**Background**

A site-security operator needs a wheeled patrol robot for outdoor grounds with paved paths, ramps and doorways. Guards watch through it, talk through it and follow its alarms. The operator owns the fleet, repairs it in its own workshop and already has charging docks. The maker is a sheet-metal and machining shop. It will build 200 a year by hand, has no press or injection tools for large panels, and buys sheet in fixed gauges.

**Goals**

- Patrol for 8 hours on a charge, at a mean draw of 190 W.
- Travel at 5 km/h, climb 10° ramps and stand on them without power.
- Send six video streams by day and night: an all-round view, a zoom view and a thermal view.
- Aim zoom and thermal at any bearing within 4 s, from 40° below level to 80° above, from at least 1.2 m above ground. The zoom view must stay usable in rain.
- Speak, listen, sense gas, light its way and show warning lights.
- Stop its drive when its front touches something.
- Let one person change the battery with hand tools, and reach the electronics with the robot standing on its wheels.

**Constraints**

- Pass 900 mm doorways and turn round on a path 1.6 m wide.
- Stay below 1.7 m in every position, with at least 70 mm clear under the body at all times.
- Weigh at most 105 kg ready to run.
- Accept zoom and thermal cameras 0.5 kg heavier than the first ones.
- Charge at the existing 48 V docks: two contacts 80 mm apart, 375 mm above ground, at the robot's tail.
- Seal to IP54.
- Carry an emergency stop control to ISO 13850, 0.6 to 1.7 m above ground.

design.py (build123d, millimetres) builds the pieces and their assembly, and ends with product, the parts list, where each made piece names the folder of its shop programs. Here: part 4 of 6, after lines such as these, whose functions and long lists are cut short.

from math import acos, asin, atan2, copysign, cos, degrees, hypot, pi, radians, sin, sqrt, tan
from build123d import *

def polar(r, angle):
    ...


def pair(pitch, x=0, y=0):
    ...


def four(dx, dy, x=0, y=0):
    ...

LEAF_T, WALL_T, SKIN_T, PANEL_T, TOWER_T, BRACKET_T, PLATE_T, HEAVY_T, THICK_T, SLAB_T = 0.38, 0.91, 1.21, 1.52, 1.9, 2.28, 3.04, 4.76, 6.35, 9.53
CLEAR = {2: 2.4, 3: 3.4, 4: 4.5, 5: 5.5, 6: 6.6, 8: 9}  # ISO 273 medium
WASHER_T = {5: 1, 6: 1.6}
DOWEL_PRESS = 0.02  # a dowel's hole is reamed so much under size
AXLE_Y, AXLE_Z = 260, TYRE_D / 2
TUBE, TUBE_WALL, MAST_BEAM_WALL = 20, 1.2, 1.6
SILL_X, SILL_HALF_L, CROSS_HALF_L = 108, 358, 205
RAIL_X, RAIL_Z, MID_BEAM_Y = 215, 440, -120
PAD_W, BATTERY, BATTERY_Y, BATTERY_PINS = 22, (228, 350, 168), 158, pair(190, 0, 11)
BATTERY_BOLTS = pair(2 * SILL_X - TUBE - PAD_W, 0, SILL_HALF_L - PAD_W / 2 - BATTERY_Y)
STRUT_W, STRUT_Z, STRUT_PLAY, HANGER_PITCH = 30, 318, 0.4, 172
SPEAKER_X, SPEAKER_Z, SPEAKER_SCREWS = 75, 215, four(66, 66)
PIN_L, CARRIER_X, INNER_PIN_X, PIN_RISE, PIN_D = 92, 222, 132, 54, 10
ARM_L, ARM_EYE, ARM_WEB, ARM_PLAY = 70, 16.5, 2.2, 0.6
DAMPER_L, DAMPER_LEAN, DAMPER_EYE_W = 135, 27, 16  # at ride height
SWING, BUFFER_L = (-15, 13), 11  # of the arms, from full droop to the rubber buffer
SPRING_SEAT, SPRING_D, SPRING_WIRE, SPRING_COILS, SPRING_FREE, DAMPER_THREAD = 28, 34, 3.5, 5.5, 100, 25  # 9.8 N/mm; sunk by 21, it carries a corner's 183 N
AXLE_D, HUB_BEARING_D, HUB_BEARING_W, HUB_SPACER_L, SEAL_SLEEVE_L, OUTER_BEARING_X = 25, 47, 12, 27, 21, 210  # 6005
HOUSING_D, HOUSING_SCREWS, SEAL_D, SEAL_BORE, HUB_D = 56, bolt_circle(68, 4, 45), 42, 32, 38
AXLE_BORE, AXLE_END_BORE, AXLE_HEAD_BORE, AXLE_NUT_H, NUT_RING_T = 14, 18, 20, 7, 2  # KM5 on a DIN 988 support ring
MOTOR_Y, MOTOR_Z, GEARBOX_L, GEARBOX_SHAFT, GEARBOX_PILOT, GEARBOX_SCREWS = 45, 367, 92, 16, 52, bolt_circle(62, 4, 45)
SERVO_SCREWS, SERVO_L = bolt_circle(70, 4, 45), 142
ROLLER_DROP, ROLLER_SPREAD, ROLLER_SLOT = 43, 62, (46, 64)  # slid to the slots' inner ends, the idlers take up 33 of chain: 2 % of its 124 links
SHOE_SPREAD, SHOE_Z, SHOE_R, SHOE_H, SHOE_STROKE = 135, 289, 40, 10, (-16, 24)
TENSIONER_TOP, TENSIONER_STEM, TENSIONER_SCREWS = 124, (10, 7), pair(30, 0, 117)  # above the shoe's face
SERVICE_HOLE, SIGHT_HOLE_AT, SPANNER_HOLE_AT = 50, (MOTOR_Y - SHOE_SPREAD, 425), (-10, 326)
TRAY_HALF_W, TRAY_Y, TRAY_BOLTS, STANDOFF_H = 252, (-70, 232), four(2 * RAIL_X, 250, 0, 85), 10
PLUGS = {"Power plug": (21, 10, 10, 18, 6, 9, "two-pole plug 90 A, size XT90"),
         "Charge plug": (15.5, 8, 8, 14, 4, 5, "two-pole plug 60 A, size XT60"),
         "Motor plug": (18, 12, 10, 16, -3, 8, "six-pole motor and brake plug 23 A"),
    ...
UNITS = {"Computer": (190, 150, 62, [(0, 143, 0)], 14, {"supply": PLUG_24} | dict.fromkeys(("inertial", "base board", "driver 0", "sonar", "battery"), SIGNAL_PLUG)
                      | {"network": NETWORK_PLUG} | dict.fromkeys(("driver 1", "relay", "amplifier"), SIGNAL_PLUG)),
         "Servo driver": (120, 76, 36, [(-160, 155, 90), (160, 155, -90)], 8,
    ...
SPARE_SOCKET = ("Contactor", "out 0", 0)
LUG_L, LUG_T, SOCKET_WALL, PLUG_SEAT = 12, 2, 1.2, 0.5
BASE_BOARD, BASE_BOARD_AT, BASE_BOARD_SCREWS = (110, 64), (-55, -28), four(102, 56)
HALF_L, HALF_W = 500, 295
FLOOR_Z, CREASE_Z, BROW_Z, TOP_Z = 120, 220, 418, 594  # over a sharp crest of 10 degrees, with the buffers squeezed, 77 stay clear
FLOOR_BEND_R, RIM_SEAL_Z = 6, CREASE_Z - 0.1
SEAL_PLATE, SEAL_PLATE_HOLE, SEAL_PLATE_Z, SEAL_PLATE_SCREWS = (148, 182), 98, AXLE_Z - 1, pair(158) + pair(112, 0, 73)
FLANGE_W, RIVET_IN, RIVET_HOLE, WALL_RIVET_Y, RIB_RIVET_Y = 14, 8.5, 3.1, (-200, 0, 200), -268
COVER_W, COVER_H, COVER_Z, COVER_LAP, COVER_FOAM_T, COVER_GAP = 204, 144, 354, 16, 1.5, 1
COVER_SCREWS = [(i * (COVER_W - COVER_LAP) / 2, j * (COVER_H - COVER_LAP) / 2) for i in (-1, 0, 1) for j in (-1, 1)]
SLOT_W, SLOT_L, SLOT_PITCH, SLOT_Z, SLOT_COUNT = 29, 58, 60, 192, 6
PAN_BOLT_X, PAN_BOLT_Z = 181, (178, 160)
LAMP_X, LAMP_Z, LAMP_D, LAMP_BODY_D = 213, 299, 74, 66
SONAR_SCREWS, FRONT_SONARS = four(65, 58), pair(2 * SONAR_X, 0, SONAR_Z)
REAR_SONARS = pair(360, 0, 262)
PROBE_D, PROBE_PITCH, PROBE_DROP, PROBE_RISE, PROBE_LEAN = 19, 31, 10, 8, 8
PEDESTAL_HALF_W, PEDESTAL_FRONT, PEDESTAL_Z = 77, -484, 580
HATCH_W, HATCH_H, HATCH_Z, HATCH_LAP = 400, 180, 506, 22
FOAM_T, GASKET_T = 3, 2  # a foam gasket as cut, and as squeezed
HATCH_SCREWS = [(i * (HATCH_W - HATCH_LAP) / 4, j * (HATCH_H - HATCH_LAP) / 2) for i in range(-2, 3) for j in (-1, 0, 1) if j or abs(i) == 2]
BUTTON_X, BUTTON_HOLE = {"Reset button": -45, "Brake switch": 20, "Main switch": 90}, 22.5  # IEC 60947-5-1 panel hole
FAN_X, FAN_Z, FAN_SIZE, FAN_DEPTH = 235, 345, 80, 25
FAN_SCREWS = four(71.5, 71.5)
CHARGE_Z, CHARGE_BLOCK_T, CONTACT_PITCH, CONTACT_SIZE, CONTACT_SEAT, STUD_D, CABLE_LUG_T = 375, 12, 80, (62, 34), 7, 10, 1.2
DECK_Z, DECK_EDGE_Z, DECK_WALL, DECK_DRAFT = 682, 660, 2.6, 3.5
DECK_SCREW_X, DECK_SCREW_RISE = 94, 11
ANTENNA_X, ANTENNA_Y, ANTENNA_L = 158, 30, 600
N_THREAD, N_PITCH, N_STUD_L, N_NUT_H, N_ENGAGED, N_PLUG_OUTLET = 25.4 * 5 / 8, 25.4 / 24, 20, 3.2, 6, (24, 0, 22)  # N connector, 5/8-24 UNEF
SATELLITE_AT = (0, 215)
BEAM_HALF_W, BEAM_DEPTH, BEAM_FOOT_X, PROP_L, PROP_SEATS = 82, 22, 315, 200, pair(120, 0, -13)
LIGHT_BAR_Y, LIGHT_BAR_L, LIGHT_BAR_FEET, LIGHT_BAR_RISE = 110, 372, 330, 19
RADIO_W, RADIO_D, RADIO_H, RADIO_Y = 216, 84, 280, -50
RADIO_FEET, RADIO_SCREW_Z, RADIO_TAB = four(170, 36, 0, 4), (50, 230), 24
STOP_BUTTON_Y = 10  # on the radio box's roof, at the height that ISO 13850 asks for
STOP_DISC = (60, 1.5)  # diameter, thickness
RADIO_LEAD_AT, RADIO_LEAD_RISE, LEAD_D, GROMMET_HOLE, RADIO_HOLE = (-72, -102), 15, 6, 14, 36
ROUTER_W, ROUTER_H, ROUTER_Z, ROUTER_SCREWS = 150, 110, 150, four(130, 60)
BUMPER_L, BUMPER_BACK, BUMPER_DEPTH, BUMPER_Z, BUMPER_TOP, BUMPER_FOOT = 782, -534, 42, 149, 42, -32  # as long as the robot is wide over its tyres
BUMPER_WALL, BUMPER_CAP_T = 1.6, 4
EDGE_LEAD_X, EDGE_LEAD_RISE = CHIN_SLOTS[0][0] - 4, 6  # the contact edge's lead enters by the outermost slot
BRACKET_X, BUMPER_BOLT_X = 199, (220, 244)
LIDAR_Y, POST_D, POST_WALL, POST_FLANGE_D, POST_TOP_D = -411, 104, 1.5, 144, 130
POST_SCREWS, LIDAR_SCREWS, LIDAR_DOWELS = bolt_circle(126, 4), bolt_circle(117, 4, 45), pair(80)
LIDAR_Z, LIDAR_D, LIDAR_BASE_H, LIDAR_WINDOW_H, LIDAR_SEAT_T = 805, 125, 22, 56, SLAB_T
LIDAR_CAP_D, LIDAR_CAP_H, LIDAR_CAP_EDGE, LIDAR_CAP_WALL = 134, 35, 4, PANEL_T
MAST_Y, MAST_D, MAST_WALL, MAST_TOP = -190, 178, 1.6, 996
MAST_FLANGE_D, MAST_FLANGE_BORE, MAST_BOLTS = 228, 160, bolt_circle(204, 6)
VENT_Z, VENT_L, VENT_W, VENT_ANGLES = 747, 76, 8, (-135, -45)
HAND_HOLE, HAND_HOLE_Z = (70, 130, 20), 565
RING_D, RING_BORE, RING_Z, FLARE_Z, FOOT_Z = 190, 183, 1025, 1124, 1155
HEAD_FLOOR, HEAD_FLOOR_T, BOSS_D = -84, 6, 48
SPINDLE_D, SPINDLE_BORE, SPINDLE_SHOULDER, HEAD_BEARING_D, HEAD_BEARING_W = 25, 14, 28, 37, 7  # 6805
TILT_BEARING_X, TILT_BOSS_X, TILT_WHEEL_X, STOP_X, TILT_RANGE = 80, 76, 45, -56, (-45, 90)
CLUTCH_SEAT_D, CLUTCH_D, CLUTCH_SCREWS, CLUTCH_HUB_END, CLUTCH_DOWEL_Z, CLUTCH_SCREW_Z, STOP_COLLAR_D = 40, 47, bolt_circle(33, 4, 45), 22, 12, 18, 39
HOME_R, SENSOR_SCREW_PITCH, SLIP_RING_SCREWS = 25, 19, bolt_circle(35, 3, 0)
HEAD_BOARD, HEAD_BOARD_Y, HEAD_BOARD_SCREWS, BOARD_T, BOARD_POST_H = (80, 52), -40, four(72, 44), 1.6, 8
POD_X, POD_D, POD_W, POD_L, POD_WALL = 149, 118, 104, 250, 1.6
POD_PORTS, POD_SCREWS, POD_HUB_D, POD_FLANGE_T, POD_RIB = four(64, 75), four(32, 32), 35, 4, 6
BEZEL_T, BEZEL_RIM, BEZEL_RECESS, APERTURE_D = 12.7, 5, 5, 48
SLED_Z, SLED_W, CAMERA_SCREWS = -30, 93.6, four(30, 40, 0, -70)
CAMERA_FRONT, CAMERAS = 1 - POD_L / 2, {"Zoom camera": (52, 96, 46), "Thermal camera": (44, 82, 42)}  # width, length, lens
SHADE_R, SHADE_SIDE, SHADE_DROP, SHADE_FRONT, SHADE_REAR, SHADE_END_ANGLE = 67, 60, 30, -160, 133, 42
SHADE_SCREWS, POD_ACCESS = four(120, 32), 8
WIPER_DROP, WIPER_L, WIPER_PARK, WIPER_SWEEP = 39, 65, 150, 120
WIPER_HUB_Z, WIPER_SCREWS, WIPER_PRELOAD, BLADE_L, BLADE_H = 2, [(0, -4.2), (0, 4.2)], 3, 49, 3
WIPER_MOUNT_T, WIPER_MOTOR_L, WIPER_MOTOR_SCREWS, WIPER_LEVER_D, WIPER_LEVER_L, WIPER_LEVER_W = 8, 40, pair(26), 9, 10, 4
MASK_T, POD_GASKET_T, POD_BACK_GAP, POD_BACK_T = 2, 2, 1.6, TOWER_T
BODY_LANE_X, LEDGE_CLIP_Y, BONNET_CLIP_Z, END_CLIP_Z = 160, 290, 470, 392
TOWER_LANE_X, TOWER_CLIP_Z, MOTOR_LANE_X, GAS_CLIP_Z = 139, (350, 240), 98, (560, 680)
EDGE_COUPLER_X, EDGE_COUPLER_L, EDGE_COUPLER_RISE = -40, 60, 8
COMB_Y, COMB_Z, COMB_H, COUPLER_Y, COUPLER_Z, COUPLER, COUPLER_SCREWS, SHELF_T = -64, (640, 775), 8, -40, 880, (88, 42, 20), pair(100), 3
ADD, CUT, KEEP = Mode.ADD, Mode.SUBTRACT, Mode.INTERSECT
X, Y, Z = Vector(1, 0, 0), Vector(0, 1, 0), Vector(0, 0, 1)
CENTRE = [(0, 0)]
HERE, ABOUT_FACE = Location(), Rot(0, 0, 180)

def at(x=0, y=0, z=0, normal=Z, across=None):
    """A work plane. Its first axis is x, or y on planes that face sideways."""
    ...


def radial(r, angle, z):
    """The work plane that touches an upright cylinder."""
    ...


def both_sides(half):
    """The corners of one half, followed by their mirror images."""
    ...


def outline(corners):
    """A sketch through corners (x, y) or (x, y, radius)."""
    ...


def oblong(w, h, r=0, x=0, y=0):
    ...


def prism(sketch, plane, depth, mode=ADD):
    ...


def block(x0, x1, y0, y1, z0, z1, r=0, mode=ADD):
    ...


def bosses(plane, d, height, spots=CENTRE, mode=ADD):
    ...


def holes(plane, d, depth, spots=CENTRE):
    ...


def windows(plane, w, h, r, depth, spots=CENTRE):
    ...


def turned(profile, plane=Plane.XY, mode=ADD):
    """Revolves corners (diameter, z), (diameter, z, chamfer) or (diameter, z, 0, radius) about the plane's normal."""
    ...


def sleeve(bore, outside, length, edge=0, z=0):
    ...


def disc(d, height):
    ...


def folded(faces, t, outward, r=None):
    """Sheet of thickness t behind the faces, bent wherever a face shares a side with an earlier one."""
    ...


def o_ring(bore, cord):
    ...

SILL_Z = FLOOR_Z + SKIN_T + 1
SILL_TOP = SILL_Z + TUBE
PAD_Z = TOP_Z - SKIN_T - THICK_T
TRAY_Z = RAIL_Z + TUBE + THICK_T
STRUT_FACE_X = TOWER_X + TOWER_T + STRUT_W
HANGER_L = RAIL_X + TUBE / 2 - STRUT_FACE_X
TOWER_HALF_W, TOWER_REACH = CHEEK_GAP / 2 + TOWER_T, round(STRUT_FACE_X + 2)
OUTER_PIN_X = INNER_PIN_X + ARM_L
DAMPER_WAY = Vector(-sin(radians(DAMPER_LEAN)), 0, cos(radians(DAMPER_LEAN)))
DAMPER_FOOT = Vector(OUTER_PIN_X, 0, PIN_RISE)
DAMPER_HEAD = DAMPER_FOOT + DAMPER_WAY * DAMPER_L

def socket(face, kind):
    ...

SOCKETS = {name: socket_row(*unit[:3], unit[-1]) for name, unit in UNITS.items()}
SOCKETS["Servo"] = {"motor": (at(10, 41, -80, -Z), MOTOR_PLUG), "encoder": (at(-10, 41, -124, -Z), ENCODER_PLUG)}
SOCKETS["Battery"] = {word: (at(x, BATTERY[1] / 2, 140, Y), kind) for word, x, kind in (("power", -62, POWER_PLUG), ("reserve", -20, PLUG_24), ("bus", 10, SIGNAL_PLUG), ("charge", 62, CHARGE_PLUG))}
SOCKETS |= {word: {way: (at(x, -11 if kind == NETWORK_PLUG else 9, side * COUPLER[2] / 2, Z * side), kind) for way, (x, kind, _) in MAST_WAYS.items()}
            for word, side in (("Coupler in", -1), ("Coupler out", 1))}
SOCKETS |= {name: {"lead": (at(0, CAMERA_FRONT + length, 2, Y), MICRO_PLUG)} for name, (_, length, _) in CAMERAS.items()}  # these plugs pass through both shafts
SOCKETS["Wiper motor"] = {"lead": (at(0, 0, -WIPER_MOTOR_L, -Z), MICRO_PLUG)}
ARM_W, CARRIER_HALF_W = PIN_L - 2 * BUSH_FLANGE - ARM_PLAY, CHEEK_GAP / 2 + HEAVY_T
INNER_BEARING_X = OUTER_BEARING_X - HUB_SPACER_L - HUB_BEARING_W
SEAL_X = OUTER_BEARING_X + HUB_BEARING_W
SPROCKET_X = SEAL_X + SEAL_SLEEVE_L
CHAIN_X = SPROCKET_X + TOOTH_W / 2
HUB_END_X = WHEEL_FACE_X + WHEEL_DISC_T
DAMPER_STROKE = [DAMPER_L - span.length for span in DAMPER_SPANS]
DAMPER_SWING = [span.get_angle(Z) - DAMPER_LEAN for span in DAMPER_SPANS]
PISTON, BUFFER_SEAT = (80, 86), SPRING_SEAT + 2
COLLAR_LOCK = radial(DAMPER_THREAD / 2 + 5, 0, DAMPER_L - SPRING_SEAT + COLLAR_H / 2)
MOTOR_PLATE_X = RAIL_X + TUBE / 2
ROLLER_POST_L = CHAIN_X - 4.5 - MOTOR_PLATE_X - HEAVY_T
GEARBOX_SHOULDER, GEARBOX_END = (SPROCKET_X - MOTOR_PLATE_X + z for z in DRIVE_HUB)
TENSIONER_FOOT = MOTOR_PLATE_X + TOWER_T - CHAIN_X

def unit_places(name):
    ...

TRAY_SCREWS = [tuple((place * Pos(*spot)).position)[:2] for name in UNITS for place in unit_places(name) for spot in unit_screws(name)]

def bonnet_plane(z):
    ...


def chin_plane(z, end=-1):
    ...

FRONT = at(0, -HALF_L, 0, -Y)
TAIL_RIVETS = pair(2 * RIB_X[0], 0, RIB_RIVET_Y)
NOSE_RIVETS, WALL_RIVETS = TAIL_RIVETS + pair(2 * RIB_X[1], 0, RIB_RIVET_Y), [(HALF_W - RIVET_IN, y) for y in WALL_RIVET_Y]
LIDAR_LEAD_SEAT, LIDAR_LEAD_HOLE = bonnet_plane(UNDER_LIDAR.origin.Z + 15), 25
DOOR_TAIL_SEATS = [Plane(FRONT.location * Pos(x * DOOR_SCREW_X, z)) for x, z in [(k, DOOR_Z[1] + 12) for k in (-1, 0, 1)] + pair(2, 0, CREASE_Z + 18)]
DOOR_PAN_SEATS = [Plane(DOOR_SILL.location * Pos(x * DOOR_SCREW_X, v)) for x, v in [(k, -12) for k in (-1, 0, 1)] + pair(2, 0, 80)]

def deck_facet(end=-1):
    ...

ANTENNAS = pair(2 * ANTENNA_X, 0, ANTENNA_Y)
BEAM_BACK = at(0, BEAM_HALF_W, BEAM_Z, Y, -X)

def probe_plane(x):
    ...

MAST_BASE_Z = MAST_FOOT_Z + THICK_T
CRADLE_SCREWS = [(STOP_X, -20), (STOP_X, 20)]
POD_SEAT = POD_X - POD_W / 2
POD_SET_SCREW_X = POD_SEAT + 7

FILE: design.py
def make_pod_flange():
    """Its nose runs in the lip seal and bears on the tilt bearing; its hub is the pod's pilot."""
    nose, t = TILT_BEARING_X + HEAD_BEARING_W - POD_SEAT, POD_FLANGE_T
    with BuildPart() as p:
        turned([(SPINDLE_D, nose, 0.3), (SPINDLE_SHOULDER, nose, 0.3), (SPINDLE_SHOULDER, -t), (56, -t, 0.3), (56, 0, 0.3), (POD_HUB_D - 0.1, 0), (POD_HUB_D - 0.1, 13, 0.5), (SPINDLE_D, 13, 0.3)])
        holes(at(), 4, t, POD_SCREWS)
        holes(radial(POD_HUB_D / 2, 180, POD_SET_SCREW_X - POD_SEAT), 5, 7)
    return p.part


def make_stop_collar():
    with BuildPart() as p:
        add(sleeve(SPINDLE_D, STOP_COLLAR_D, 12, 0.4, -6))
        for angle in (0, 180):  # the stop pin, and the dowel into the shaft
            holes(radial(STOP_COLLAR_D / 2, angle, 0), 4 - DOWEL_PRESS, 9)
    return p.part


STOP_SENSOR_Z = -37


def stop_pad_planes():
    """Where the rubber pads are stuck: the collar's pin meets them at the ends of the tilt."""
    planes = []
    for angle, side in zip(TILT_RANGE, (-1, 1)):
        out, on = Vector(0, -sin(radians(angle)), -cos(radians(angle))), Vector(0, -cos(radians(angle)), sin(radians(angle))) * side
        planes.append(Plane(out * 27 + on * 5, X, on))
    return planes


def make_stop_cradle():
    with BuildPart() as p:
        side = at(-7, 0, 0, X)
        prism(outline([(-26, HEAD_FLOOR), (26, HEAD_FLOOR), (26, -44), (41, -28), (41, -16), (31, -16), (30, -24), (24, -31), (24, STOP_SENSOR_Z), (-26, STOP_SENSOR_Z), (-35, -20),
                       (-35, 11), (-45, 11), (-50, -26), (-26, -54)]), side, 14)
        windows(side.offset(14), 26, 30, 5, 14, [(0, -63)])
        for plane in stop_pad_planes():
            prism(oblong(14, 16, 0, 0, 3 if plane.y_dir.dot(plane.origin) > 0 else -3), plane, 6)
        holes(at(z=STOP_SENSOR_Z), CLEAR[4], 50, [(0, y) for _, y in CRADLE_SCREWS])
        holes(at(z=20), 7.6, 22 - STOP_SENSOR_Z, [(0, y) for _, y in CRADLE_SCREWS])
        holes(at(z=STOP_SENSOR_Z, across=Y), 4, 8, pair(SENSOR_SCREW_PITCH))
    return p.part


def bare_board(size, screws):
    with BuildPart() as p:
        prism(oblong(*size), at(), BOARD_T)
        holes(at(z=BOARD_T), 3.2, BOARD_T, screws)
    return p.part


def make_head_board():
    return bare_board(HEAD_BOARD, HEAD_BOARD_SCREWS)


# ---------------------------------------------------------------- pods
def pod_section(inset=0):
    with BuildSketch() as sketch:
        Circle(POD_D / 2 - inset)
        Rectangle(POD_W - 2 * inset, POD_D, mode=KEEP)
    return sketch.sketch


def pod_profile():
    """The extrusion: a tube with two flats, four screw lands, a groove each side for the sled, and two ribs on each flat for the screws of flange and shade."""
    with BuildSketch() as sketch:
        add(pod_section())
        add(pod_section(POD_WALL), mode=CUT)
        for x, y in POD_PORTS:
            SlotCenterPoint((1.2 * x, 1.2 * y), (x, y), 6.5)
        with Locations(*pair(POD_W - 6, 0, SLED_Z + 1.3), *pair(POD_W - 6, 0, SLED_Z - BRACKET_T - 1)):
            Rectangle(14, 2)
        with Locations(*[spot for _, z in POD_SCREWS[::2] for spot in pair(POD_W - POD_RIB, 0, z)]):
            Rectangle(POD_RIB, 10)
        add(pod_section(), mode=KEEP)
    return sketch.sketch


def make_pod_body():
    with BuildPart() as p:
        prism(pod_profile(), at(0, POD_L / 2, 0, -Y), POD_L)
        inner, outer = at(-POD_W / 2, 0, 0, -X), at(POD_W / 2, 0, 0, X)
        holes(inner, POD_HUB_D, POD_RIB)
        holes(inner, CLEAR[4], POD_RIB, POD_SCREWS)
        holes(outer, POD_ACCESS, POD_RIB, POD_SCREWS)  # screws and driver pass here
        holes(outer, 5, POD_RIB, SHADE_SCREWS)
        for end in (-1, 1):
            holes(at(0, end * POD_L / 2, 0, Y * end), 3, 11, POD_PORTS)
    return p.part


def make_pod_plug():
    """Its bead snaps in behind the pod's wall."""
    d, end = POD_ACCESS - 0.1, -POD_RIB - 2
    with BuildPart() as p:
        turned([(0, 0), (d - 2, 0), (d - 2, end), (d - 0.6, end), (d + 0.7, -POD_RIB - 0.1), (d, -POD_RIB - 0.1), (d, 0), (d + 4, 0), (d + 4, 1.6, 0.8), (0, 1.6)])
    return p.part


BEZEL_SCREWS = POD_PORTS + [(x, y - WIPER_DROP) for x, y in WIPER_MOTOR_SCREWS]


def make_pod_bezel():
    floor = BEZEL_T - BEZEL_RECESS
    with BuildPart() as p:
        prism(pod_section(), at(), BEZEL_T)
        with BuildSketch(at(z=floor)) as recess:
            add(pod_section(BEZEL_RIM))
            fillet(recess.vertices(), 7)
        extrude(amount=BEZEL_RECESS, mode=CUT)
        holes(at(z=floor), APERTURE_D, floor)
        holes(at(z=floor), 3.2, floor, [(0, -WIPER_DROP)])
        holes(at(z=floor), CLEAR[3], floor, BEZEL_SCREWS)
        holes(at(z=BEZEL_T), 6.2, BEZEL_RECESS + 3.4, BEZEL_SCREWS)
    return p.part


def pane(thickness, inset):
    with BuildPart() as p:
        with BuildSketch() as sketch:
            add(pod_section(BEZEL_RIM + inset))
            fillet(sketch.vertices(), 7)
        extrude(amount=thickness)
    return p.part


def make_zoom_mask():
    with BuildPart() as p:
        add(pane(MASK_T, 0.3))
        holes(at(z=MASK_T), APERTURE_D - 4, MASK_T)
        holes(at(z=MASK_T), 5.4, MASK_T, [(0, -WIPER_DROP)])  # gland of the wiper shaft's O-ring
    return p.part


def make_zoom_window():
    with BuildPart() as p:
        add(pane(3, 1))
        holes(at(z=3), 4, 3, [(0, -WIPER_DROP)])
    return p.part


def make_thermal_mask():
    with BuildPart() as p:
        add(pane(4, 0.3))
        holes(at(z=4), APERTURE_D + 8, 4)
    return p.part


def make_thermal_window():
    return disc(APERTURE_D + 6, 2)


def make_pod_back():
    with BuildPart() as p:
        prism(pod_section(), at(), POD_BACK_T)
        holes(at(z=POD_BACK_T), CLEAR[3], POD_BACK_T, POD_PORTS)
    return p.part


def make_pod_gasket():
    """Seals the pod's back, and presses the sled against the bezel."""
    with BuildPart() as p:
        prism(pod_section(), at(), POD_GASKET_T)
        holes(at(z=POD_GASKET_T), CLEAR[3], POD_GASKET_T, POD_PORTS)
    return p.part


def make_sled():
    with BuildPart() as p:
        prism(oblong(SLED_W, POD_L, 3), at(), -BRACKET_T)
        holes(at(), CLEAR[3], BRACKET_T, CAMERA_SCREWS)
        windows(at(), 74, 150, 10, BRACKET_T, [(0, 40)])
    return p.part


def make_camera(name):
    """A camera module on its sled, about the pod's axis."""
    front, (width, length, lens_d) = CAMERA_FRONT, CAMERAS[name]
    with BuildPart() as p:
        block(-width / 2, width / 2, front + 26, front + length, SLED_Z, width / 2, 2)
        turned([(0, -26), (lens_d, -26), (lens_d, 0, 1), (lens_d - 6, 0), (18, -6), (12, -4.5), (0, -4)], at(0, front, 0, -Y))
        holes(at(z=SLED_Z + 6), 3, 6, CAMERA_SCREWS)
        socket(*SOCKETS[name]["lead"])
    return p.part


def sunshade(side):
    """Rolled over the pod, with one flat flank on the outer side."""
    knee, r = 6, SHADE_R
    centre = Vector(SHADE_SIDE - knee, sqrt((r - knee) ** 2 + 4 ** 2 - (SHADE_SIDE - knee) ** 2))  # a flat of 4 lies between bend and roll
    turn = degrees(atan2(centre.Y, centre.X) + atan2(4, r - knee))
    with BuildPart() as p:
        with BuildSketch(at(0, SHADE_REAR, 0, -Y)):
            with BuildLine():
                ends = []
                for inset in (0, SKIN_T):
                    flank = Line((SHADE_SIDE - inset, -SHADE_DROP), (SHADE_SIDE - inset, centre.Y))
                    bend = CenterArc(centre, knee - inset, 0, turn)
                    roll = CenterArc((0, 0), r - inset, turn, 180 - SHADE_END_ANGLE - turn)
                    Line(bend @ 1, roll @ 0)
                    ends.append((flank @ 0, roll @ 1))
                for outer, inner in zip(*ends):
                    Line(outer, inner)
            make_face()
        extrude(amount=SHADE_REAR - SHADE_FRONT)
        flat = at(SHADE_SIDE, 0, 0, X)
        prism(outline([(SHADE_FRONT, 14), (SHADE_FRONT, -SHADE_DROP), (SHADE_FRONT + 40, -SHADE_DROP)]), flat, -SKIN_T, CUT)
        holes(flat, CLEAR[5], SKIN_T, SHADE_SCREWS)
        if side < 0:
            mirror(about=Plane.YZ, mode=Mode.REPLACE)
    return p.part


def make_left_sunshade():
    return sunshade(1)


def make_right_sunshade():
    return sunshade(-1)


def make_shade_spacer():
    return sleeve(CLEAR[5], 11, SHADE_SIDE - SKIN_T - POD_W / 2)


def make_wiper_motor():
    with BuildPart() as p:
        prism(oblong(34, 12, 3), at(), -4)
        prism(oblong(16, 12, 3), at(), -WIPER_MOTOR_L)
        socket(*SOCKETS["Wiper motor"]["lead"])
        holes(at(), 3, 4, WIPER_MOTOR_SCREWS)
        holes(at(), 3.1, 10)
    return p.part


def make_wiper_shaft():
    glass = WIPER_MOUNT_T + BEZEL_T
    with BuildPart() as p:
        bosses(at(z=-9.9), 2.98, glass + 16.9)
        windows(radial(2, WIPER_PARK + 180, glass + 4.5), 4, 9, 0, 1)
        windows(radial(2, WIPER_PARK, WIPER_MOUNT_T / 2), 4, 4, 0, 1)
    return p.part


def make_wiper_mount():
    """Stands between bezel and motor. The two flanks of its sector are the wiper's end stops."""
    stop = [Vector(reach, WIPER_LEVER_W / 2).rotate(Axis.Z, WIPER_PARK - 180) for reach in (0, 30)]
    with BuildPart() as p:
        prism(outline(both_sides([(17, 6, 3), (17, -8, 3), (8, -14, 3)])), at(), WIPER_MOUNT_T)
        with BuildSketch():
            add(outline(both_sides([(corner.X, corner.Y) for corner in stop])))
            Circle(WIPER_LEVER_L + 1, mode=KEEP)
            Rectangle(WIPER_LEVER_D + 1.4, 14)
        extrude(amount=WIPER_MOUNT_T, mode=CUT)
        holes(at(z=WIPER_MOUNT_T), CLEAR[3], WIPER_MOUNT_T, WIPER_MOTOR_SCREWS)
    return p.part


def make_wiper_lever():
    """At power-up and after each wipe the motor creeps it against the park stop; when the counts cease, they are zeroed."""
    with BuildPart() as p:
        bosses(at(), WIPER_LEVER_D, HEAVY_T)
        block(-WIPER_LEVER_L, 0, -WIPER_LEVER_W / 2, WIPER_LEVER_W / 2, 0, HEAVY_T, 1)
        holes(at(z=HEAVY_T), 3, HEAVY_T)
        holes(radial(WIPER_LEVER_D / 2, 0, HEAVY_T / 2), 2, WIPER_LEVER_D / 2)
    return p.part


def make_wiper_hub():
    with BuildPart() as p:
        bosses(at(), 13, HEAVY_T)
        holes(at(z=HEAVY_T), 3, HEAVY_T)
        holes(at(z=HEAVY_T), 2, HEAVY_T, WIPER_SCREWS)
        holes(radial(6.5, 180, HEAVY_T / 2), 2, 6.5)
    return p.part


BLADE_X = WIPER_L - 2 - BLADE_L / 2


def make_wiper_arm():
    """A leaf spring, at its height above the glass. It is bent by the preload further than it sits, and so presses the blade's middle with 1 N."""
    root, tip, knee, ankle = WIPER_HUB_Z + HEAVY_T + LEAF_T, BLADE_H + LEAF_T, 11, BLADE_X - 4

    def across(*half):
        return [*half, *[(x, -y, *rest) for x, y, *rest in reversed(half)]]

    with BuildPart() as p:
        folded([across((-6.5, 6.5, root, 6), (3, 6.5, root, 3), (7, 2.5, root, 2), (knee, 2.5, root)),
                across((knee, 2.5, root), (ankle, 2.5, tip)), across((ankle, 2.5, tip), (BLADE_X + 4, 2.5, tip, 2))], LEAF_T, Z)
        holes(at(z=root), CLEAR[3], LEAF_T)
        holes(at(z=root), CLEAR[2], LEAF_T, WIPER_SCREWS)
    return p.part


def make_wiper_blade():
    with BuildPart() as p:
        prism(outline(both_sides([(2, BLADE_H), (2, BLADE_H - 1.2), (0.25, BLADE_H - 1.4), (0.15, -0.04)])), at(BLADE_X - BLADE_L / 2, 0, 0, X), BLADE_L)
    return p.part


def make_stop_pad():
    with BuildPart() as p:
        bosses(at(z=-3), 8, 3)
    return p.part


def make_ring_seal():
    return o_ring(RING_BORE - 3, 1.5)


def make_wiper_seal():
    return o_ring(3, 1.5)


# ---------------------------------------------------------------- assembly
# Every screw without a lock nut gets medium threadlocker, which also seals its hole.
# Sonar plates, lamps, fan guards, charge block and its contacts, lidar post, radio box, stop disc, light bar, antennas, mast collar, head foot, pod flanges and bezels are bedded in sealant
COPIES, JOINS, JOINTS, LOOPS, COUPLES, FOLLOWERS, SPRINGS, BENDS, STOPS, DRIVES, TYRES = {}, [], [], [], [], [], [], [], [], [], []


def located(place):
    return place.location if isinstance(place, Plane) else place


def on(place, spots):
    return [located(place) * Pos(*spot) for spot in spots]


def under(place, depth, spots=CENTRE):
    """Places on the far side of a wall, facing away from it."""
    return [p * Pos(0, 0, -depth) * Rot(180, 0, 0) for p in on(place, spots)]


def join(kind, base, *others):
    JOINS.extend([other, base, kind] for other in others)


def numbers(vector):
    return [round(v, 4) + 0.0 for v in vector]


class Bench:
    """A sub-assembly. It records where each copy sits, on which body, and the step that puts it there."""

    def __init__(self, body="frame", frame=HERE):
        self.body, self.frame, self.steps = body, located(frame), []

    def aside(self, place=HERE, body=None):
        return Bench(body or self.body, self.frame * located(place))

    def within(self, place=HERE, body=None):
        bench = self.aside(place, body)
        bench.steps = self.steps
        return bench

    def point(self, *p):
        return numbers((self.frame * Pos(*p)).position)

    def way(self, v):
        return numbers((self.frame * Pos(v)).position - self.frame.position)

    def step(self, copies, way, travel):
        how = {"in_place": way} if isinstance(way, str) else {"path": [self.way(v) for v in way]} if isinstance(way, list) else {"from": self.way(way), "travel": travel}
        self.steps.append({"put": list(copies), **(how if self.steps else {})})

    def put(self, pieces, places=HERE, way=None, travel=60):
        """pieces: a name, or the names and bodies of a unit's parts. It comes from its own +z, unless a way or a path is given."""
        places = [located(p) for p in (places if isinstance(places, list) else [places])]
        copies = []
        for place in places:
            for piece, body in ({pieces: None} if isinstance(pieces, str) else pieces).items():
                COPIES.setdefault(piece, []).append((self.frame * place, body or self.body))
                copies.append(f"{piece}-{len(COPIES[piece])}")
        self.step(copies, Plane(places[0]).z_dir if way is None else way, travel)
        return copies if len(copies) > 1 else copies[0]

    def mount(self, bench, way, travel=120):
        name = bench.steps[0]["put"][0].lstrip("@") + " group"
        self.steps.append({"group": name, "steps": bench.steps})
        self.step(["@" + name], way, travel)

    def bearing(self, number, place, inner, outer, way=None, travel=70):
        return self.put({f"Inner ring {number}": inner, f"Outer ring {number}": outer}, place, way, travel)

    def hinge(self, name, parent, origin, axis, moves=None, **words):
        JOINTS.append({"name": name, "type": "hinge", "on": parent, "moves": moves or name, "at": self.point(*origin), "axis": self.way(axis), **words})


def with_clinch_nuts(bench, piece, place, thread, seats, way=Z):
    """Presses the nuts into a loose piece, then brings it to its place."""
    loose = bench.aside(place)
    copy = loose.put(piece)
    loose.put(f"Clinch nut M{thread}", seats, travel=12)
    join("press", copy, *loose.steps[-1]["put"])
    bench.mount(loose, way, 60)
    return copy


def weld_frame(robot):
    sill_z, rail_z, top = SILL_Z + TUBE / 2, RAIL_Z + TUBE / 2, RAIL_Z + TUBE
    sills = robot.put("Sill", [at(x, 0, sill_z, Y) for x in (SILL_X, -SILL_X)])
    members = robot.put("Cross member", [at(0, end * (SILL_HALF_L + TUBE / 2), sill_z, -X) for end in (-1, 1)], Z)
    towers, caps = (robot.put(name, [Pos(0, y, z) * turn for turn in (HERE, ABOUT_FACE) for y in (-AXLE_Y, AXLE_Y)], Z) for name, z in (("Tower", AXLE_Z), ("Tower cap", RAIL_Z - TOWER_T)))
    for tower, cap in zip(towers, caps):
        join("weld", tower, cap)
    beams = robot.put("Cross member", [at(0, y, rail_z, -X) for y in (-AXLE_Y, AXLE_Y)], Z)
    rails = robot.put("Rail", [at(x, 0, rail_z, Y) for x in (RAIL_X, -RAIL_X)], Z)
    beams.append(robot.put("Mast beam", at(0, MID_BEAM_Y, rail_z, -X), Z))
    bar = robot.put("Battery bar", at(0, BATTERY_Y - BATTERY[1] / 2, SILL_TOP, -Y), Z)
    pads = robot.put("Nut pad", on(at(0, BATTERY_Y, SILL_TOP - THICK_T), BATTERY_BOLTS[::-1]))
    join("weld", members[1], *pads)
    for k, turn in enumerate((HERE, ABOUT_FACE)):
        side = robot.within(turn)
        join("weld", sills[k], *members, bar, pads[k], *towers[2 * k:2 * k + 2])
        join("weld", beams[k], *caps[k::2])
        for name, x in (("Left", PAN_BOLT_X), ("Right", -PAN_BOLT_X)):
            join("weld", members[k], with_clinch_nuts(side, f"{name} pan lug", Pos(x, 0), 6, [under(chin_plane(z), SKIN_T + PLATE_T)[0] for z in PAN_BOLT_Z]))
        strut = side.put("Chain strut", at(STRUT_FACE_X - STRUT_W / 2, 0, STRUT_Z, Y), X)
        hangers = side.put("Strut hanger", on(at(STRUT_FACE_X + HANGER_L / 2, MOTOR_Y, STRUT_Z, -X), pair(HANGER_PITCH)), X)
        plate = side.put("Motor plate", at(MOTOR_PLATE_X, MOTOR_Y, MOTOR_Z, X))
        join("weld", strut, *hangers, *towers[2 * k:2 * k + 2])
        join("weld", plate, *hangers)
        for seat in on(at(MOTOR_PLATE_X, MOTOR_Y, SHOE_Z, X), pair(2 * SHOE_SPREAD)):
            join("weld", rails[k], with_clinch_nuts(side, "Tensioner bracket", seat, 4, under(HERE, 0, TENSIONER_SCREWS), X))
        join("weld", rails[k], *beams, plate, *robot.put("Nut pad", on(at(z=top), TRAY_BOLTS[1 - k::2])))
        for y in (-AXLE_Y, AXLE_Y):
            join("weld", side.put("Body post", Pos(RAIL_X, y, (top + PAD_Z) / 2)), rails[k], side.put("Nut pad", Pos(RAIL_X, y, PAD_Z)))
    join("weld", with_clinch_nuts(robot, "Mast seat", Pos(0, MAST_Y, top), 6, under(HERE, 0, MAST_BOLTS)), beams[0], beams[2])
    baffle = robot.put("Speaker baffle", BAFFLE)
    join("weld", members[0], baffle)
    return baffle


BAFFLE = at(0, -SILL_HALF_L - TUBE, SILL_Z, -Y)


def hang_axle(corner, name):
    """One axle in its carrier, on its parallelogram and damper. Gives the sprocket."""
    lower, upper, carrier, wheel, damper, rod = (f"{name} {part}" for part in ("lower arm", "upper arm", "carrier", "wheel", "damper", "damper rod"))
    along = at(normal=X)

    def pin_screws(bench, screw, half_width, mouth, spots):
        for side in (-1, 1):
            bench.put("Pin shim", [at(x, side * PIN_L / 2, z, Y * side) for x, z in spots], [mouth * 34, Y * side * 30])
            bench.put(screw, [at(x, side * half_width, z, Y * side) for x, z in spots])

    axle = corner.aside(along, wheel)
    join("press", axle.put("Axle"), axle.put("Axle plug", at(z=HUB_END_X + 5)))
    axle.put("Axle key", way=X)
    axle.put("Wheel hub", way=-Z, travel=200)
    sprocket = axle.put("Axle sprocket", at(z=SPROCKET_X), -Z, 120)
    axle.put("Seal sleeve", at(z=SEAL_X), -Z, 100)

    hub = corner.aside(body=carrier)
    housing = hub.put("Bearing housing", along)
    hub.bearing("6005", along.offset(OUTER_BEARING_X), wheel, carrier, -X)
    hub.put({"Inner spacer": wheel, "Outer spacer": carrier}, along.offset(OUTER_BEARING_X - HUB_SPACER_L), -X)
    hub.bearing("6005", along.offset(INNER_BEARING_X), wheel, carrier, -X)
    hub.put("Circlip 47", along.offset(INNER_BEARING_X - 1.75), -X)
    join("press", housing, hub.put("Hub seal", along.offset(SEAL_X + 0.5)))
    hub.put("Axle carrier", way=X)
    hub.put("Button screw M5x12", on(along.offset(CARRIER_X), HOUSING_SCREWS))
    hub.mount(axle, X)
    hub.put({"Nut ring": wheel}, at(INNER_BEARING_X, 0, 0, -X))
    hub.put({"Axle nut": wheel}, at(INNER_BEARING_X - NUT_RING_T, 0, 0, -X))

    for body, z in ((lower, -PIN_RISE), (upper, PIN_RISE)):
        link, middle = corner.aside(body=body), at(INNER_PIN_X + ARM_L / 2, 0, z, Y)
        arm = link.put("Suspension arm", middle)
        for side in (-1, 1):
            join("press", arm, *link.put("Bush", on(at(middle.origin.X, side * ARM_W / 2, z, Y * side), pair(ARM_L)), travel=20))
        if body == upper:
            strut = corner.aside(at(*DAMPER_FOOT, DAMPER_WAY), damper)
            cylinder, piston, buffer = strut.put({"Damper": None, "Damper rod": rod, "Bump buffer": rod})
            spring = strut.put("Road spring", at(z=SPRING_SEAT), travel=120)
            strut.put("Spring collar")
            strut.put("Set screw M4x5", COLLAR_LOCK)
            link.mount(strut, DAMPER_WAY)
            link.put({"Pivot pin": "frame"}, at(*DAMPER_HEAD, Y), travel=100)
            for side in (-1, 1):
                link.put({"Upper spacer": "frame"}, at(*(DAMPER_HEAD + Y * side * (DAMPER_EYE_W / 2 + 0.1)), Y * side))
        for x, holder in ((INNER_PIN_X, "frame"), (OUTER_PIN_X, carrier)):
            link.put({"Pivot pin": holder}, at(x, 0, z, Y), travel=100)
        hub.mount(link, Z * z / PIN_RISE, 40)
    pin_screws(hub, "Button screw M6x16", CARRIER_HALF_W, -X, [(OUTER_PIN_X, z) for z in (-PIN_RISE, PIN_RISE)])
    corner.mount(hub, X)
    pin_screws(corner, "Button screw M6x12", TOWER_HALF_W, X, [(INNER_PIN_X, -PIN_RISE), (INNER_PIN_X, PIN_RISE), (DAMPER_HEAD.X, DAMPER_HEAD.Z)])

    corner.hinge(f"{name} spring", "frame", (INNER_PIN_X, 0, -PIN_RISE), -Y, lower, range=list(SWING))  # at rest the arms lie level, in the middle of their swing
    corner.hinge(carrier, lower, (OUTER_PIN_X, 0, -PIN_RISE), Y, range=list(SWING))
    corner.hinge(upper, "frame", (INNER_PIN_X, 0, PIN_RISE), -Y, range=list(SWING))
    corner.hinge(damper, "frame", DAMPER_HEAD, -Y, range=[round(angle, 2) for angle in DAMPER_SWING])
    corner.hinge(rod, damper, DAMPER_FOOT + DAMPER_WAY * PISTON[0], DAMPER_WAY, type="slide", range=[round(way, 2) for way in DAMPER_STROKE])
    corner.hinge(wheel, carrier, (OUTER_BEARING_X, 0, 0), X * corner.way(X)[0])
    LOOPS.extend({"between": [carrier, other], "at": corner.point(DAMPER_FOOT), "axis": [0, 1, 0]} for other in (upper, rod))
    STOPS.extend({"joint": f"{name} spring", "at": angle, "between": [stop, cylinder]} for angle, stop in zip(SWING, (piston, buffer)))
    SPRINGS.append({"copy": spring, "from": [damper, corner.point(DAMPER_HEAD - DAMPER_WAY * SPRING_SEAT)], "to": [rod, corner.point(DAMPER_FOOT + DAMPER_WAY * SPRING_SEAT)]})
    return sprocket


def plug_in(bench, name, box, copy=0, travel=100):
    """The plugs of a unit's leads. They latch in their sockets"""
    for kind in PLUGS:
        faces = [face for word, (face, fits) in SOCKETS[name].items() if fits == kind and (name, word, copy) != SPARE_SOCKET]
        if faces:
            bench.put(kind, faces, travel=travel)
            join("press", box, *bench.steps[-1]["put"])


def stick_clips(bench, holder, seats):
    bench.put("Cable clip", seats, travel=20)
    join("glue", holder, *bench.steps[-1]["put"])


def clip_frame(robot):
    """The speakers' and the contact edge's leads go down the left front tower, the motors' under the rear beam."""
    stick_clips(robot, "Cross member-3", at(TOWER_LANE_X, -AXLE_Y, RAIL_Z + TUBE))
    stick_clips(robot, "Tower-1", [at(TOWER_LANE_X, -AXLE_Y - TOWER_HALF_W, z, -Y) for z in TOWER_CLIP_Z])
    stick_clips(robot, "Cross member-4", on(at(0, AXLE_Y, RAIL_Z, -Z), pair(2 * MOTOR_LANE_X)))


def fit_drive(side, name, sprockets):
    """One side's gearmotor, chain, idlers and tensioners."""
    output, rotor, front = f"{name} output", f"{name} rotor", f"{name} front wheel"
    face = at(MOTOR_PLATE_X, MOTOR_Y, MOTOR_Z, X)
    unit = side.aside(face)
    _, shaft, sun = unit.put({"Gearbox": None, "Gearbox output": output, "Gearbox input": rotor})
    motor = unit.put({"Servo": None, "Servo rotor": rotor}, at(z=-GEARBOX_L), -Z)
    unit.put("Screw M5x16", under(at(z=-GEARBOX_L), 8, SERVO_SCREWS), travel=160)
    plug_in(unit.within(at(z=-GEARBOX_L)), "Servo", motor[0], travel=14)
    side.mount(unit, [X * -64, Z * 260])
    side.put("Button screw M5x12", on(face.offset(HEAVY_T), GEARBOX_SCREWS))
    pinion = side.within(face, output)
    small = pinion.put("Drive sprocket", at(z=SPROCKET_X - MOTOR_PLATE_X))
    pinion.put("End washer", at(z=GEARBOX_END))
    pinion.put("Button screw M5x12", at(z=GEARBOX_END + BRACKET_T))

    strands, idlers = ((1, "short"), (-1, "long")), {}
    for end, word in strands:
        roller, y = f"{name} {word} roller", MOTOR_Y + end * ROLLER_SPREAD
        middle = at(CHAIN_X, y, MOTOR_Z - ROLLER_DROP, X)
        side.put("Roller bolt", at(MOTOR_PLATE_X, y, MOTOR_Z - ROLLER_DROP, -X), travel=40)
        side.put("Roller post", middle.offset(-4.5 - ROLLER_POST_L))
        idler = side.aside(middle, roller)
        idlers[roller] = idler.put("Idler sprocket")
        join("press", idlers[roller], idler.bearing("6200", at(z=-4.5), "frame", roller)[1])
        side.mount(idler, X)
        side.put("Nut M10", middle.offset(4.5))
        side.hinge(roller, "frame", middle.origin, X * side.way(X)[0])
    chain = side.put("Chain", at(CHAIN_X, 0, 0, X), "wound")  # laid on and shut with a connecting link; it follows the axles as they spring

    # Whichever strand is slack, its shoe takes up the spare chain. The chain is set with the robot on its wheels, through the two plugs between the tyres:
    # when the stem's head stands less than 8 above its box, the long strand's idler is slid inward until it stands 16, and clamped
    for end, word in strands:
        roller, slide, seat = f"{name} {word} roller", f"{name} {word} shoe", at(CHAIN_X, MOTOR_Y + end * SHOE_SPREAD, SHOE_Z, X)
        box, shoe = side.put({"Tensioner": None, "Tensioner shoe": slide}, seat)
        side.put("Button screw M4x10", on(seat.offset(TENSIONER_FOOT + 4), TENSIONER_SCREWS))
        side.hinge(slide, "frame", seat.origin + Z * TENSIONER_TOP, Z, type="slide", range=list(SHOE_STROKE))
        STOPS.extend({"joint": slide, "at": way, "between": [shoe, box]} for way in SHOE_STROKE)
        FOLLOWERS.append({"joint": slide, "between": [shoe, chain], "toward": -1})
        COUPLES.append({"follows": roller, "drive": front, "between": [idlers[roller], sprockets[0]], "belt": chain, "crossed": True})

    for body in (output, rotor):
        side.hinge(body, "frame", face.origin, X * side.way(X)[0])
    COUPLES.extend([{"follows": f"{name} rear wheel", "drive": front, "between": sprockets[::-1], "belt": chain},
                    {"follows": output, "drive": front, "between": [small, sprockets[0]], "belt": chain},
                    {"follows": rotor, "drive": output, "ratio": 20, "between": [sun, shaft], "unit": True}])
    # 1.27 N m x 20 x 31/14 x 0.9 for both wheels of the side, and 6 km/h; the driver's limit of 16.6 A sets the peak
    # The driver slows with 45 N m at most, and the 1 N m brake with 49: the rear wheels stay down
    DRIVES.append({"joint": front, "by": motor, "rated": 50.6, "peak": 80, "speed": 406, "brake": True})


def fit_tray(robot):
    tray = robot.aside(at(z=TRAY_Z))
    board = at(*BASE_BOARD_AT)
    join("press", tray.put("Tray"), *tray.put("Standoff", on(board, BASE_BOARD_SCREWS), -Z), *tray.put("Clinch nut M4", under(HERE, 0, TRAY_SCREWS)))
    tray.put("Base board", board.offset(STANDOFF_H))
    tray.put("Screw M3x6", on(board.offset(STANDOFF_H + BOARD_T), BASE_BOARD_SCREWS))
    for name in UNITS:
        for copy, place in enumerate(unit_places(name)):
            case = tray.within(place)
            plug_in(case, name, case.put(name, travel=100), copy)
    tray.put("Screw M4x6", on(at(z=PANEL_T + LUG_T), TRAY_SCREWS), travel=100)
    robot.mount(tray, Z, 200)
    robot.put("Washer M5", on(at(z=TRAY_Z + PANEL_T), TRAY_BOLTS), travel=140)
    robot.put("Button screw M5x8", on(at(z=TRAY_Z + PANEL_T + WASHER_T[5]), TRAY_BOLTS), travel=140)

def fit_belly(robot, baffle):
    for x in (-SPEAKER_X, SPEAKER_X):
        seat = BAFFLE.location * Pos(x, SPEAKER_Z - SILL_Z, SKIN_T)
        join("press", baffle, *robot.put("Clinch nut M4", under(seat, SKIN_T, SPEAKER_SCREWS), travel=20))
        robot.put("Speaker", seat)
        robot.put("Button screw M4x8", on(seat * Pos(0, 0, 3), SPEAKER_SCREWS))
    join("glue", "Cross member-1", robot.put("Edge coupler", at(EDGE_COUPLER_X, -SILL_HALF_L - TUBE / 2, SILL_TOP), Y))
    pan = robot.aside()
    shell, grille = pan.put("Belly pan"), pan.put("Chin grille", under(chin_plane(SLOT_Z), SKIN_T))
    join("glue", grille, shell, pan.put("Chin screen", under(chin_plane(SLOT_Z), 2 * SKIN_T)))
    for turn in (HERE, ABOUT_FACE):
        join("glue", shell, *[pan.within(Pos(0, y) * turn).put("Notch pad", way=X) for y in (-AXLE_Y, AXLE_Y)])
    join("press", shell, *pan.within(ABOUT_FACE).put("Clinch nut M4", [under(seat, SKIN_T)[0] for seat in DOOR_PAN_SEATS]))
    robot.mount(pan, -Z, 140)
    robot.put("Cover grommet", on(chin_plane(SLOT_Z).offset(-SKIN_T), [(EDGE_LEAD_X, EDGE_LEAD_RISE)]))
    for side, name in ((1, "Left"), (-1, "Right")):
        with_clinch_nuts(robot, f"{name} bumper bracket", HERE, 6, [at(side * x, BUMPER_BACK + PLATE_T, BUMPER_Z, Y) for x in BUMPER_BOLT_X], -Y)
    for piece, rise in (("Washer M6", PLATE_T), ("Screw M6x16", PLATE_T + WASHER_T[6])):
        robot.put(piece, [p for z in PAN_BOLT_Z for p in on(chin_plane(z).offset(rise), pair(2 * PAN_BOLT_X))])
    for piece, z in zip(("Button screw M6x10", "Tow eye"), PAN_BOLT_Z[::-1]):  # a dead robot is winched by the eyes while its brake key is held, and lifted by them and the bumper brackets
        robot.put(piece, on(chin_plane(z, 1), pair(2 * PAN_BOLT_X)))
    middle = at(0, BUMPER_BACK, BUMPER_Z, -X, -Y)
    beam = robot.put("Bumper beam", middle, -Y)
    robot.put("Screw M6x10", [p for x in BUMPER_BOLT_X for p in on(at(0, BUMPER_BACK - BUMPER_WALL, BUMPER_Z, -Y), pair(2 * x))])
    robot.put("Cover grommet", at(EDGE_LEAD_X, BUMPER_BACK, BUMPER_Z, Y), travel=20)
    robot.put("Contact edge", middle, travel=BUMPER_L + 10)  # its lead is then fed along the beam's hollow and out by the grommet
    for side, name in ((1, "Left"), (-1, "Right")):
        join("glue", beam, robot.put(f"{name} bumper cap", middle.offset(-side * BUMPER_L / 2), X * side))


def fit_mast(robot):
    mast = robot.aside(at(0, MAST_Y, MAST_BASE_Z))
    join("weld", mast.put("Mast flange", at(z=-THICK_T)), mast.put("Mast"))
    for angle in VENT_ANGLES:  # each pad comes and goes by the hand hole under its vent
        way = [Vector(*polar(-45, angle)), Z * (HAND_HOLE_Z - VENT_Z), Vector(*polar(90, angle))]
        join("glue", "Mast-1", mast.put("Vent filter", Pos(0, 0, VENT_Z - MAST_BASE_Z) * Rot(0, 0, angle), way))
    stand, seat = mast.aside(), at(0, 28, VENT_Z - MAST_BASE_Z, -Y)
    stick_clips(stand, stand.put("Gas stand"), [at(0, 28, z - MAST_BASE_Z, -Y) for z in GAS_CLIP_Z])
    stand.put("Gas sensor", seat)
    stand.put("Button screw M4x8", under(seat, BRACKET_T, pair(24)))
    mast.mount(stand, Z, 540)
    mast.put("Screw M4x8", on(at(z=BRACKET_T), pair(24, 0, 48)), travel=540)
    for z in COMB_Z:
        join("glue", "Mast-1", mast.put("Lead comb", at(z=z - MAST_BASE_Z), [Y * 10, Z * 380]))
    shelf = mast.aside(at(z=COUPLER_Z - MAST_BASE_Z))
    join("glue", "Mast-1", shelf.put("Coupler shelf"))
    coupler = shelf.within(at(0, COUPLER_Y))
    box = coupler.put("Coupler block")
    coupler.put("Screw M4x10", on(at(z=LUG_T), COUPLER_SCREWS))
    coupler.put("Nut M4", under(HERE, SHELF_T, COUPLER_SCREWS))
    for word in ("Coupler in", "Coupler out"):
        plug_in(coupler, word, box)
    mast.mount(shelf, Z, 180)
    robot.mount(mast, Z, 200)
    robot.put("Screw M6x16", on(at(0, MAST_Y, MAST_BASE_Z), MAST_BOLTS), travel=540)


def fit_body(robot):
    body = robot.aside()
    front, rear = body.within(), body.within(ABOUT_FACE)
    nose = front.put("Nose panel")
    shoulders = [end.put("Shoulder", way=X, travel=120) for end in (front, rear)]
    tail = rear.put("Tail panel", way=Z - Y)
    for shoulder in shoulders:
        join("weld", shoulder, nose, tail)  # short TIG corner seams over a chill bar, dressed
    stand, post_foot = body.aside(), at(0, LIDAR_Y, PEDESTAL_Z)
    pedestal = stand.put("Pedestal")
    join("press", pedestal, *stand.put("Clinch nut M4", under(post_foot, TOWER_T, POST_SCREWS), travel=160))
    body.mount(stand, Z - Y)
    join("weld", nose, pedestal)  # at its tabs, from inside, which shuts their slots; seam sealer closes its sides and back on the bonnet
    body.put("Lidar grommet", under(LIDAR_LEAD_SEAT, SKIN_T))
    for end, panel, shoulder, rivets in zip((front, rear), (nose, tail), shoulders, (NOSE_RIVETS, TAIL_RIVETS)):
        for place in on(at(), pair(2 * DECK_SCREW_X)):
            join("weld", panel, with_clinch_nuts(end, "Deck clip", place, 4, under(deck_facet(), DECK_WALL + BRACKET_T, [(0, DECK_SCREW_RISE)])))
        # Walls and ribs are bonded with an epoxy that the powder oven cures; the rivets, which the deck hides, place them. Seam sealer shuts the corners
        wall = end.put("Side wall", at(HALF_W, 0, 0, X), -Z, 400)
        join("glue", wall, nose, tail, shoulder, end.put("Side seal", at(z=RIM_SEAL_Z), -Z))
        join("glue", panel, *end.put("Body rib", [at(x + RIVET_IN, 0, 0, X) for x, _ in rivets], Y - Z))
        end.put("Rivet", on(at(z=TOP_Z), WALL_RIVETS + rivets))
        cover = end.within(at(HALF_W, MOTOR_Y, COVER_Z, X))
        join("press", wall, *cover.put("Clinch nut M3", under(HERE, WALL_T, COVER_SCREWS)))
        join("glue", wall, cover.put("Cover gasket"))
        cover.put("Chain cover", at(z=COVER_GAP))
        cover.put("Button screw M3x6", on(at(z=COVER_GAP + WALL_T), COVER_SCREWS))
        end.put("Service plug", [at(HALF_W, *SIGHT_HOLE_AT, X), at(HALF_W + COVER_GAP + WALL_T, *SPANNER_HOLE_AT, X)])
        for y in (-AXLE_Y, AXLE_Y):
            join("press", wall, *end.put("Clinch nut M3", under(at(HALF_W, y, SEAL_PLATE_Z, X), WALL_T, SEAL_PLATE_SCREWS)))
    for end, panel in ((front, nose), (rear, tail)):  # the body's leads stay in it, and are unplugged on the tray
        stick_clips(end, panel, under(at(0, -LEDGE_CLIP_Y, TOP_Z), SKIN_T, pair(2 * BODY_LANE_X)))
        stick_clips(end, panel, under(FRONT, SKIN_T, pair(2 * BODY_LANE_X, 0, END_CLIP_Z)))
    stick_clips(front, nose, under(bonnet_plane(BONNET_CLIP_Z), SKIN_T, pair(2 * BODY_LANE_X)))
    join("glue", nose, front.put("End seal", at(z=RIM_SEAL_Z), -Z))
    join("glue", tail, *rear.put("Corner seal", [at(z=RIM_SEAL_Z), at(0, 0, RIM_SEAL_Z, -Z, -X)], -Z))

    for end, panel, sonars in ((front, nose, FRONT_SONARS), (rear, tail, REAR_SONARS)):
        for seat in on(FRONT, sonars):
            sonar = end.within(seat)
            join("press", panel, *sonar.put("Clinch nut M3", under(HERE, SKIN_T, SONAR_SCREWS)))
            join("glue", sonar.put("Sonar plate"), *sonar.put("Sonar probe", [probe_plane(x) for x, _ in pair(PROBE_PITCH)]))
            sonar.put("Button screw M3x8", on(at(z=2.5), SONAR_SCREWS))
    for seat in on(FRONT, pair(2 * LAMP_X, 0, LAMP_Z)):
        join("glue", *front.put({"Headlamp": None, "Headlamp lens": None}, seat))  # by the lamp's maker
        front.put("Headlamp nut", under(seat, SKIN_T))
    for seat in on(FRONT, pair(2 * FAN_X, 0, FAN_Z)):
        rear.put("Filter mat", seat)
        rear.put("Fan filter", seat)
        rear.put("Button screw M4x40", on(seat * Pos(0, 0, 7), FAN_SCREWS))
        rear.put("Fan", under(seat, SKIN_T))
        rear.put("Nut M4", under(seat, SKIN_T + FAN_DEPTH, FAN_SCREWS))
    seat = on(FRONT, [(0, CHARGE_Z)])[0]
    dock = rear.aside(seat)
    dock.put("Charge block")
    for x, _ in pair(CONTACT_PITCH):
        contact = dock.aside(at(x))
        join("solder", contact.put("Charge stud"), contact.put("Charge contact", at(z=CONTACT_SEAT)))
        dock.mount(contact, Z)
        terminal = dock.within(at(x, 0, 0, -Z, X * x / abs(x)))
        terminal.put("Cable lug")
        terminal.put("Washer M6", at(z=CABLE_LUG_T))
        terminal.put("Nut M6", at(z=CABLE_LUG_T + WASHER_T[6]))
    join("press", tail, *rear.put("Clinch nut M4", under(seat, SKIN_T, pair(2 * CONTACT_PITCH + 4))))
    rear.mount(dock, -Y)
    rear.put("Button screw M4x16", on(seat * Pos(0, 0, CHARGE_BLOCK_T), pair(2 * CONTACT_PITCH + 4)))

    seat = bonnet_plane(HATCH_Z)
    hatch = rear.aside(seat.offset(GASKET_T))
    hatch.put("Hatch")
    for name in ("Reset button", "Brake switch"):
        hatch.put(name, at(BUTTON_X[name], 0, SKIN_T))
        hatch.put("Switch nut", under(at(BUTTON_X[name]), 0))
    hatch.put("Main switch", at(BUTTON_X["Main switch"]), -Z)
    hatch.put("Switch nut", at(BUTTON_X["Main switch"], 0, SKIN_T))
    join("press", tail, *rear.put("Clinch nut M4", under(seat, SKIN_T, HATCH_SCREWS), travel=20))
    join("glue", tail, rear.put("Hatch gasket", seat))
    rear.mount(hatch, seat.z_dir)
    rear.put("Shoulder screw", on(seat, HATCH_SCREWS))
    join("press", tail, *rear.put("Clinch nut M4", [under(seat, SKIN_T)[0] for seat in DOOR_TAIL_SEATS]))
    robot.mount(body, Z, 800)
    robot.put("Washer M5", on(at(z=TOP_Z), four(2 * RAIL_X, 2 * AXLE_Y)))
    robot.put("Button screw M5x8", on(at(z=TOP_Z + WASHER_T[5]), four(2 * RAIL_X, 2 * AXLE_Y)))
    back = robot.within(ABOUT_FACE)
    door = back.aside()
    join("glue", door.put("Battery door"), door.put("Door seal", way=Y))
    back.mount(door, -Y)
    for seats in (DOOR_TAIL_SEATS, DOOR_PAN_SEATS):
        back.put("Shoulder screw", seats)

    post, top = robot.aside(), at(0, LIDAR_Y, LIDAR_Z)
    flange, column, seat = post.put("Post flange", post_foot), post.put("Lidar post", post_foot.offset(HEAVY_T)), post.put("Lidar seat", top)
    join("weld", column, flange, seat)
    join("press", seat, *post.put("Dowel 4x12", on(top.offset(-7), LIDAR_DOWELS)))
    post.put({"Lidar": None, "Lidar window": None}, top)
    for spot in LIDAR_SCREWS:
        post.put("Screw M4x16", under(top, LIDAR_SEAT_T, [spot]), [Z * -60, Vector(spot)])
    post.put("Lidar cap", top.offset(LIDAR_BASE_H + LIDAR_WINDOW_H))
    post.put("Button screw M6x10", top.offset(LIDAR_BASE_H + LIDAR_WINDOW_H + LIDAR_CAP_H))
    robot.mount(post, Z)
    for spot in POST_SCREWS:
        robot.put("Screw M4x10", on(post_foot.offset(HEAVY_T), [spot]), [Z * 60, Vector(spot) / 2, Z * 400])
    return nose, tail


def fit_deck(robot, panels):
    deck, top = robot.aside(), at(z=DECK_Z)
    shell, frame = deck.put("Deck"), deck.aside()
    beam, feet = frame.put("Deck beam"), pair(2 * BEAM_FOOT_X)
    for seats in (on(at(z=TOP_Z + SKIN_T), feet), under(BEAM_BACK, SKIN_T, PROP_SEATS)):
        join("press", beam, *frame.put("Clinch nut M6", seats, travel=20))
    deck.mount(frame, -Z)
    join("glue", beam, shell, *deck.put("Antenna plate", under(top, DECK_WALL + SKIN_T, ANTENNAS), travel=100))  # elastic adhesive, which lets the deck grow in the sun
    deck.put("Deck prop", on(BEAM_BACK, PROP_SEATS), [Y * 10, Z * -100])
    radio, wall = deck.aside(at(0, RADIO_Y, DECK_Z)), at(0, SKIN_T - RADIO_D / 2, ROUTER_Z, Y)
    chassis = radio.put("Radio chassis")
    flanks = [[at(side * RADIO_W / 2, RADIO_TAB - 9 - RADIO_D / 2, z, X * side) for z in RADIO_SCREW_Z] for side in (-1, 1)]
    join("press", chassis, *radio.put("Clinch nut M4", on(at(z=SKIN_T), RADIO_FEET)))
    for seats in flanks:
        join("press", chassis, *radio.put("Clinch nut M3", [under(seat, WALL_T + SKIN_T)[0] for seat in seats]))
    radio.put("Stop disc", at(0, STOP_BUTTON_Y, RADIO_H))
    radio.put("Stop button", at(0, STOP_BUTTON_Y, RADIO_H + STOP_DISC[1]))
    radio.put("Switch nut", under(at(0, STOP_BUTTON_Y, RADIO_H), SKIN_T))
    radio.put("Router", wall, travel=100)
    radio.put("Button screw M4x8", under(wall, SKIN_T, ROUTER_SCREWS))
    radio.put("Radio cover", way=Y, travel=100)
    for seats in flanks:
        radio.put("Button screw M3x8", seats)
    radio.put("Cover grommet", at(-RADIO_W / 2, 0, RADIO_LEAD_RISE, -X))
    deck.mount(radio, Z)
    deck.put("Button screw M4x10", under(at(0, RADIO_Y, DECK_Z), DECK_WALL + SKIN_T, RADIO_FEET), travel=100)
    deck.put("Radio grommet", under(top, DECK_WALL, [(0, RADIO_Y)]), travel=100)
    deck.put("Deck grommet", on(top, [RADIO_LEAD_AT, (0, LIGHT_BAR_Y)]))
    join("glue", shell, deck.put("Mast seal", under(top, DECK_WALL, [(0, MAST_Y)]), travel=100))
    for seat in on(top, ANTENNAS):
        deck.put({"Antenna base": None, "Antenna rod": None}, seat)
        deck.put("Antenna nut", under(seat, DECK_WALL + SKIN_T + PLATE_T), travel=100)
        deck.put("Antenna plug", at(*(seat.position - Z * (N_STUD_L - N_ENGAGED)), -Z, X * -seat.position.X / ANTENNA_X), travel=100)
    deck.put("Satellite antenna", on(top, [SATELLITE_AT]))
    deck.put("Nut M16", under(top, DECK_WALL, [SATELLITE_AT]), travel=100)
    bar = deck.aside(at(0, LIGHT_BAR_Y, DECK_Z))
    base = bar.put("Light bar base")
    join("glue", base, bar.put("Red lens"), bar.put("Blue lens", ABOUT_FACE))  # by the bar's maker
    deck.mount(bar, Z)
    deck.put("Button screw M5x8", under(top, DECK_WALL, pair(LIGHT_BAR_FEET, 0, LIGHT_BAR_Y)), travel=100)
    join("glue", robot.put("Deck gasket", at(z=TOP_Z), travel=420), *panels)
    robot.mount(deck, Z, 420)  # with its six screws out it slides up the mast on to its props, which opens the tray; its leads have loops for that
    robot.put("Button screw M6x10", under(at(z=TOP_Z), SKIN_T, feet))
    for end in (-1, 1):
        robot.put("Button screw M4x8", on(deck_facet(end), pair(2 * DECK_SCREW_X, 0, DECK_SCREW_RISE)))
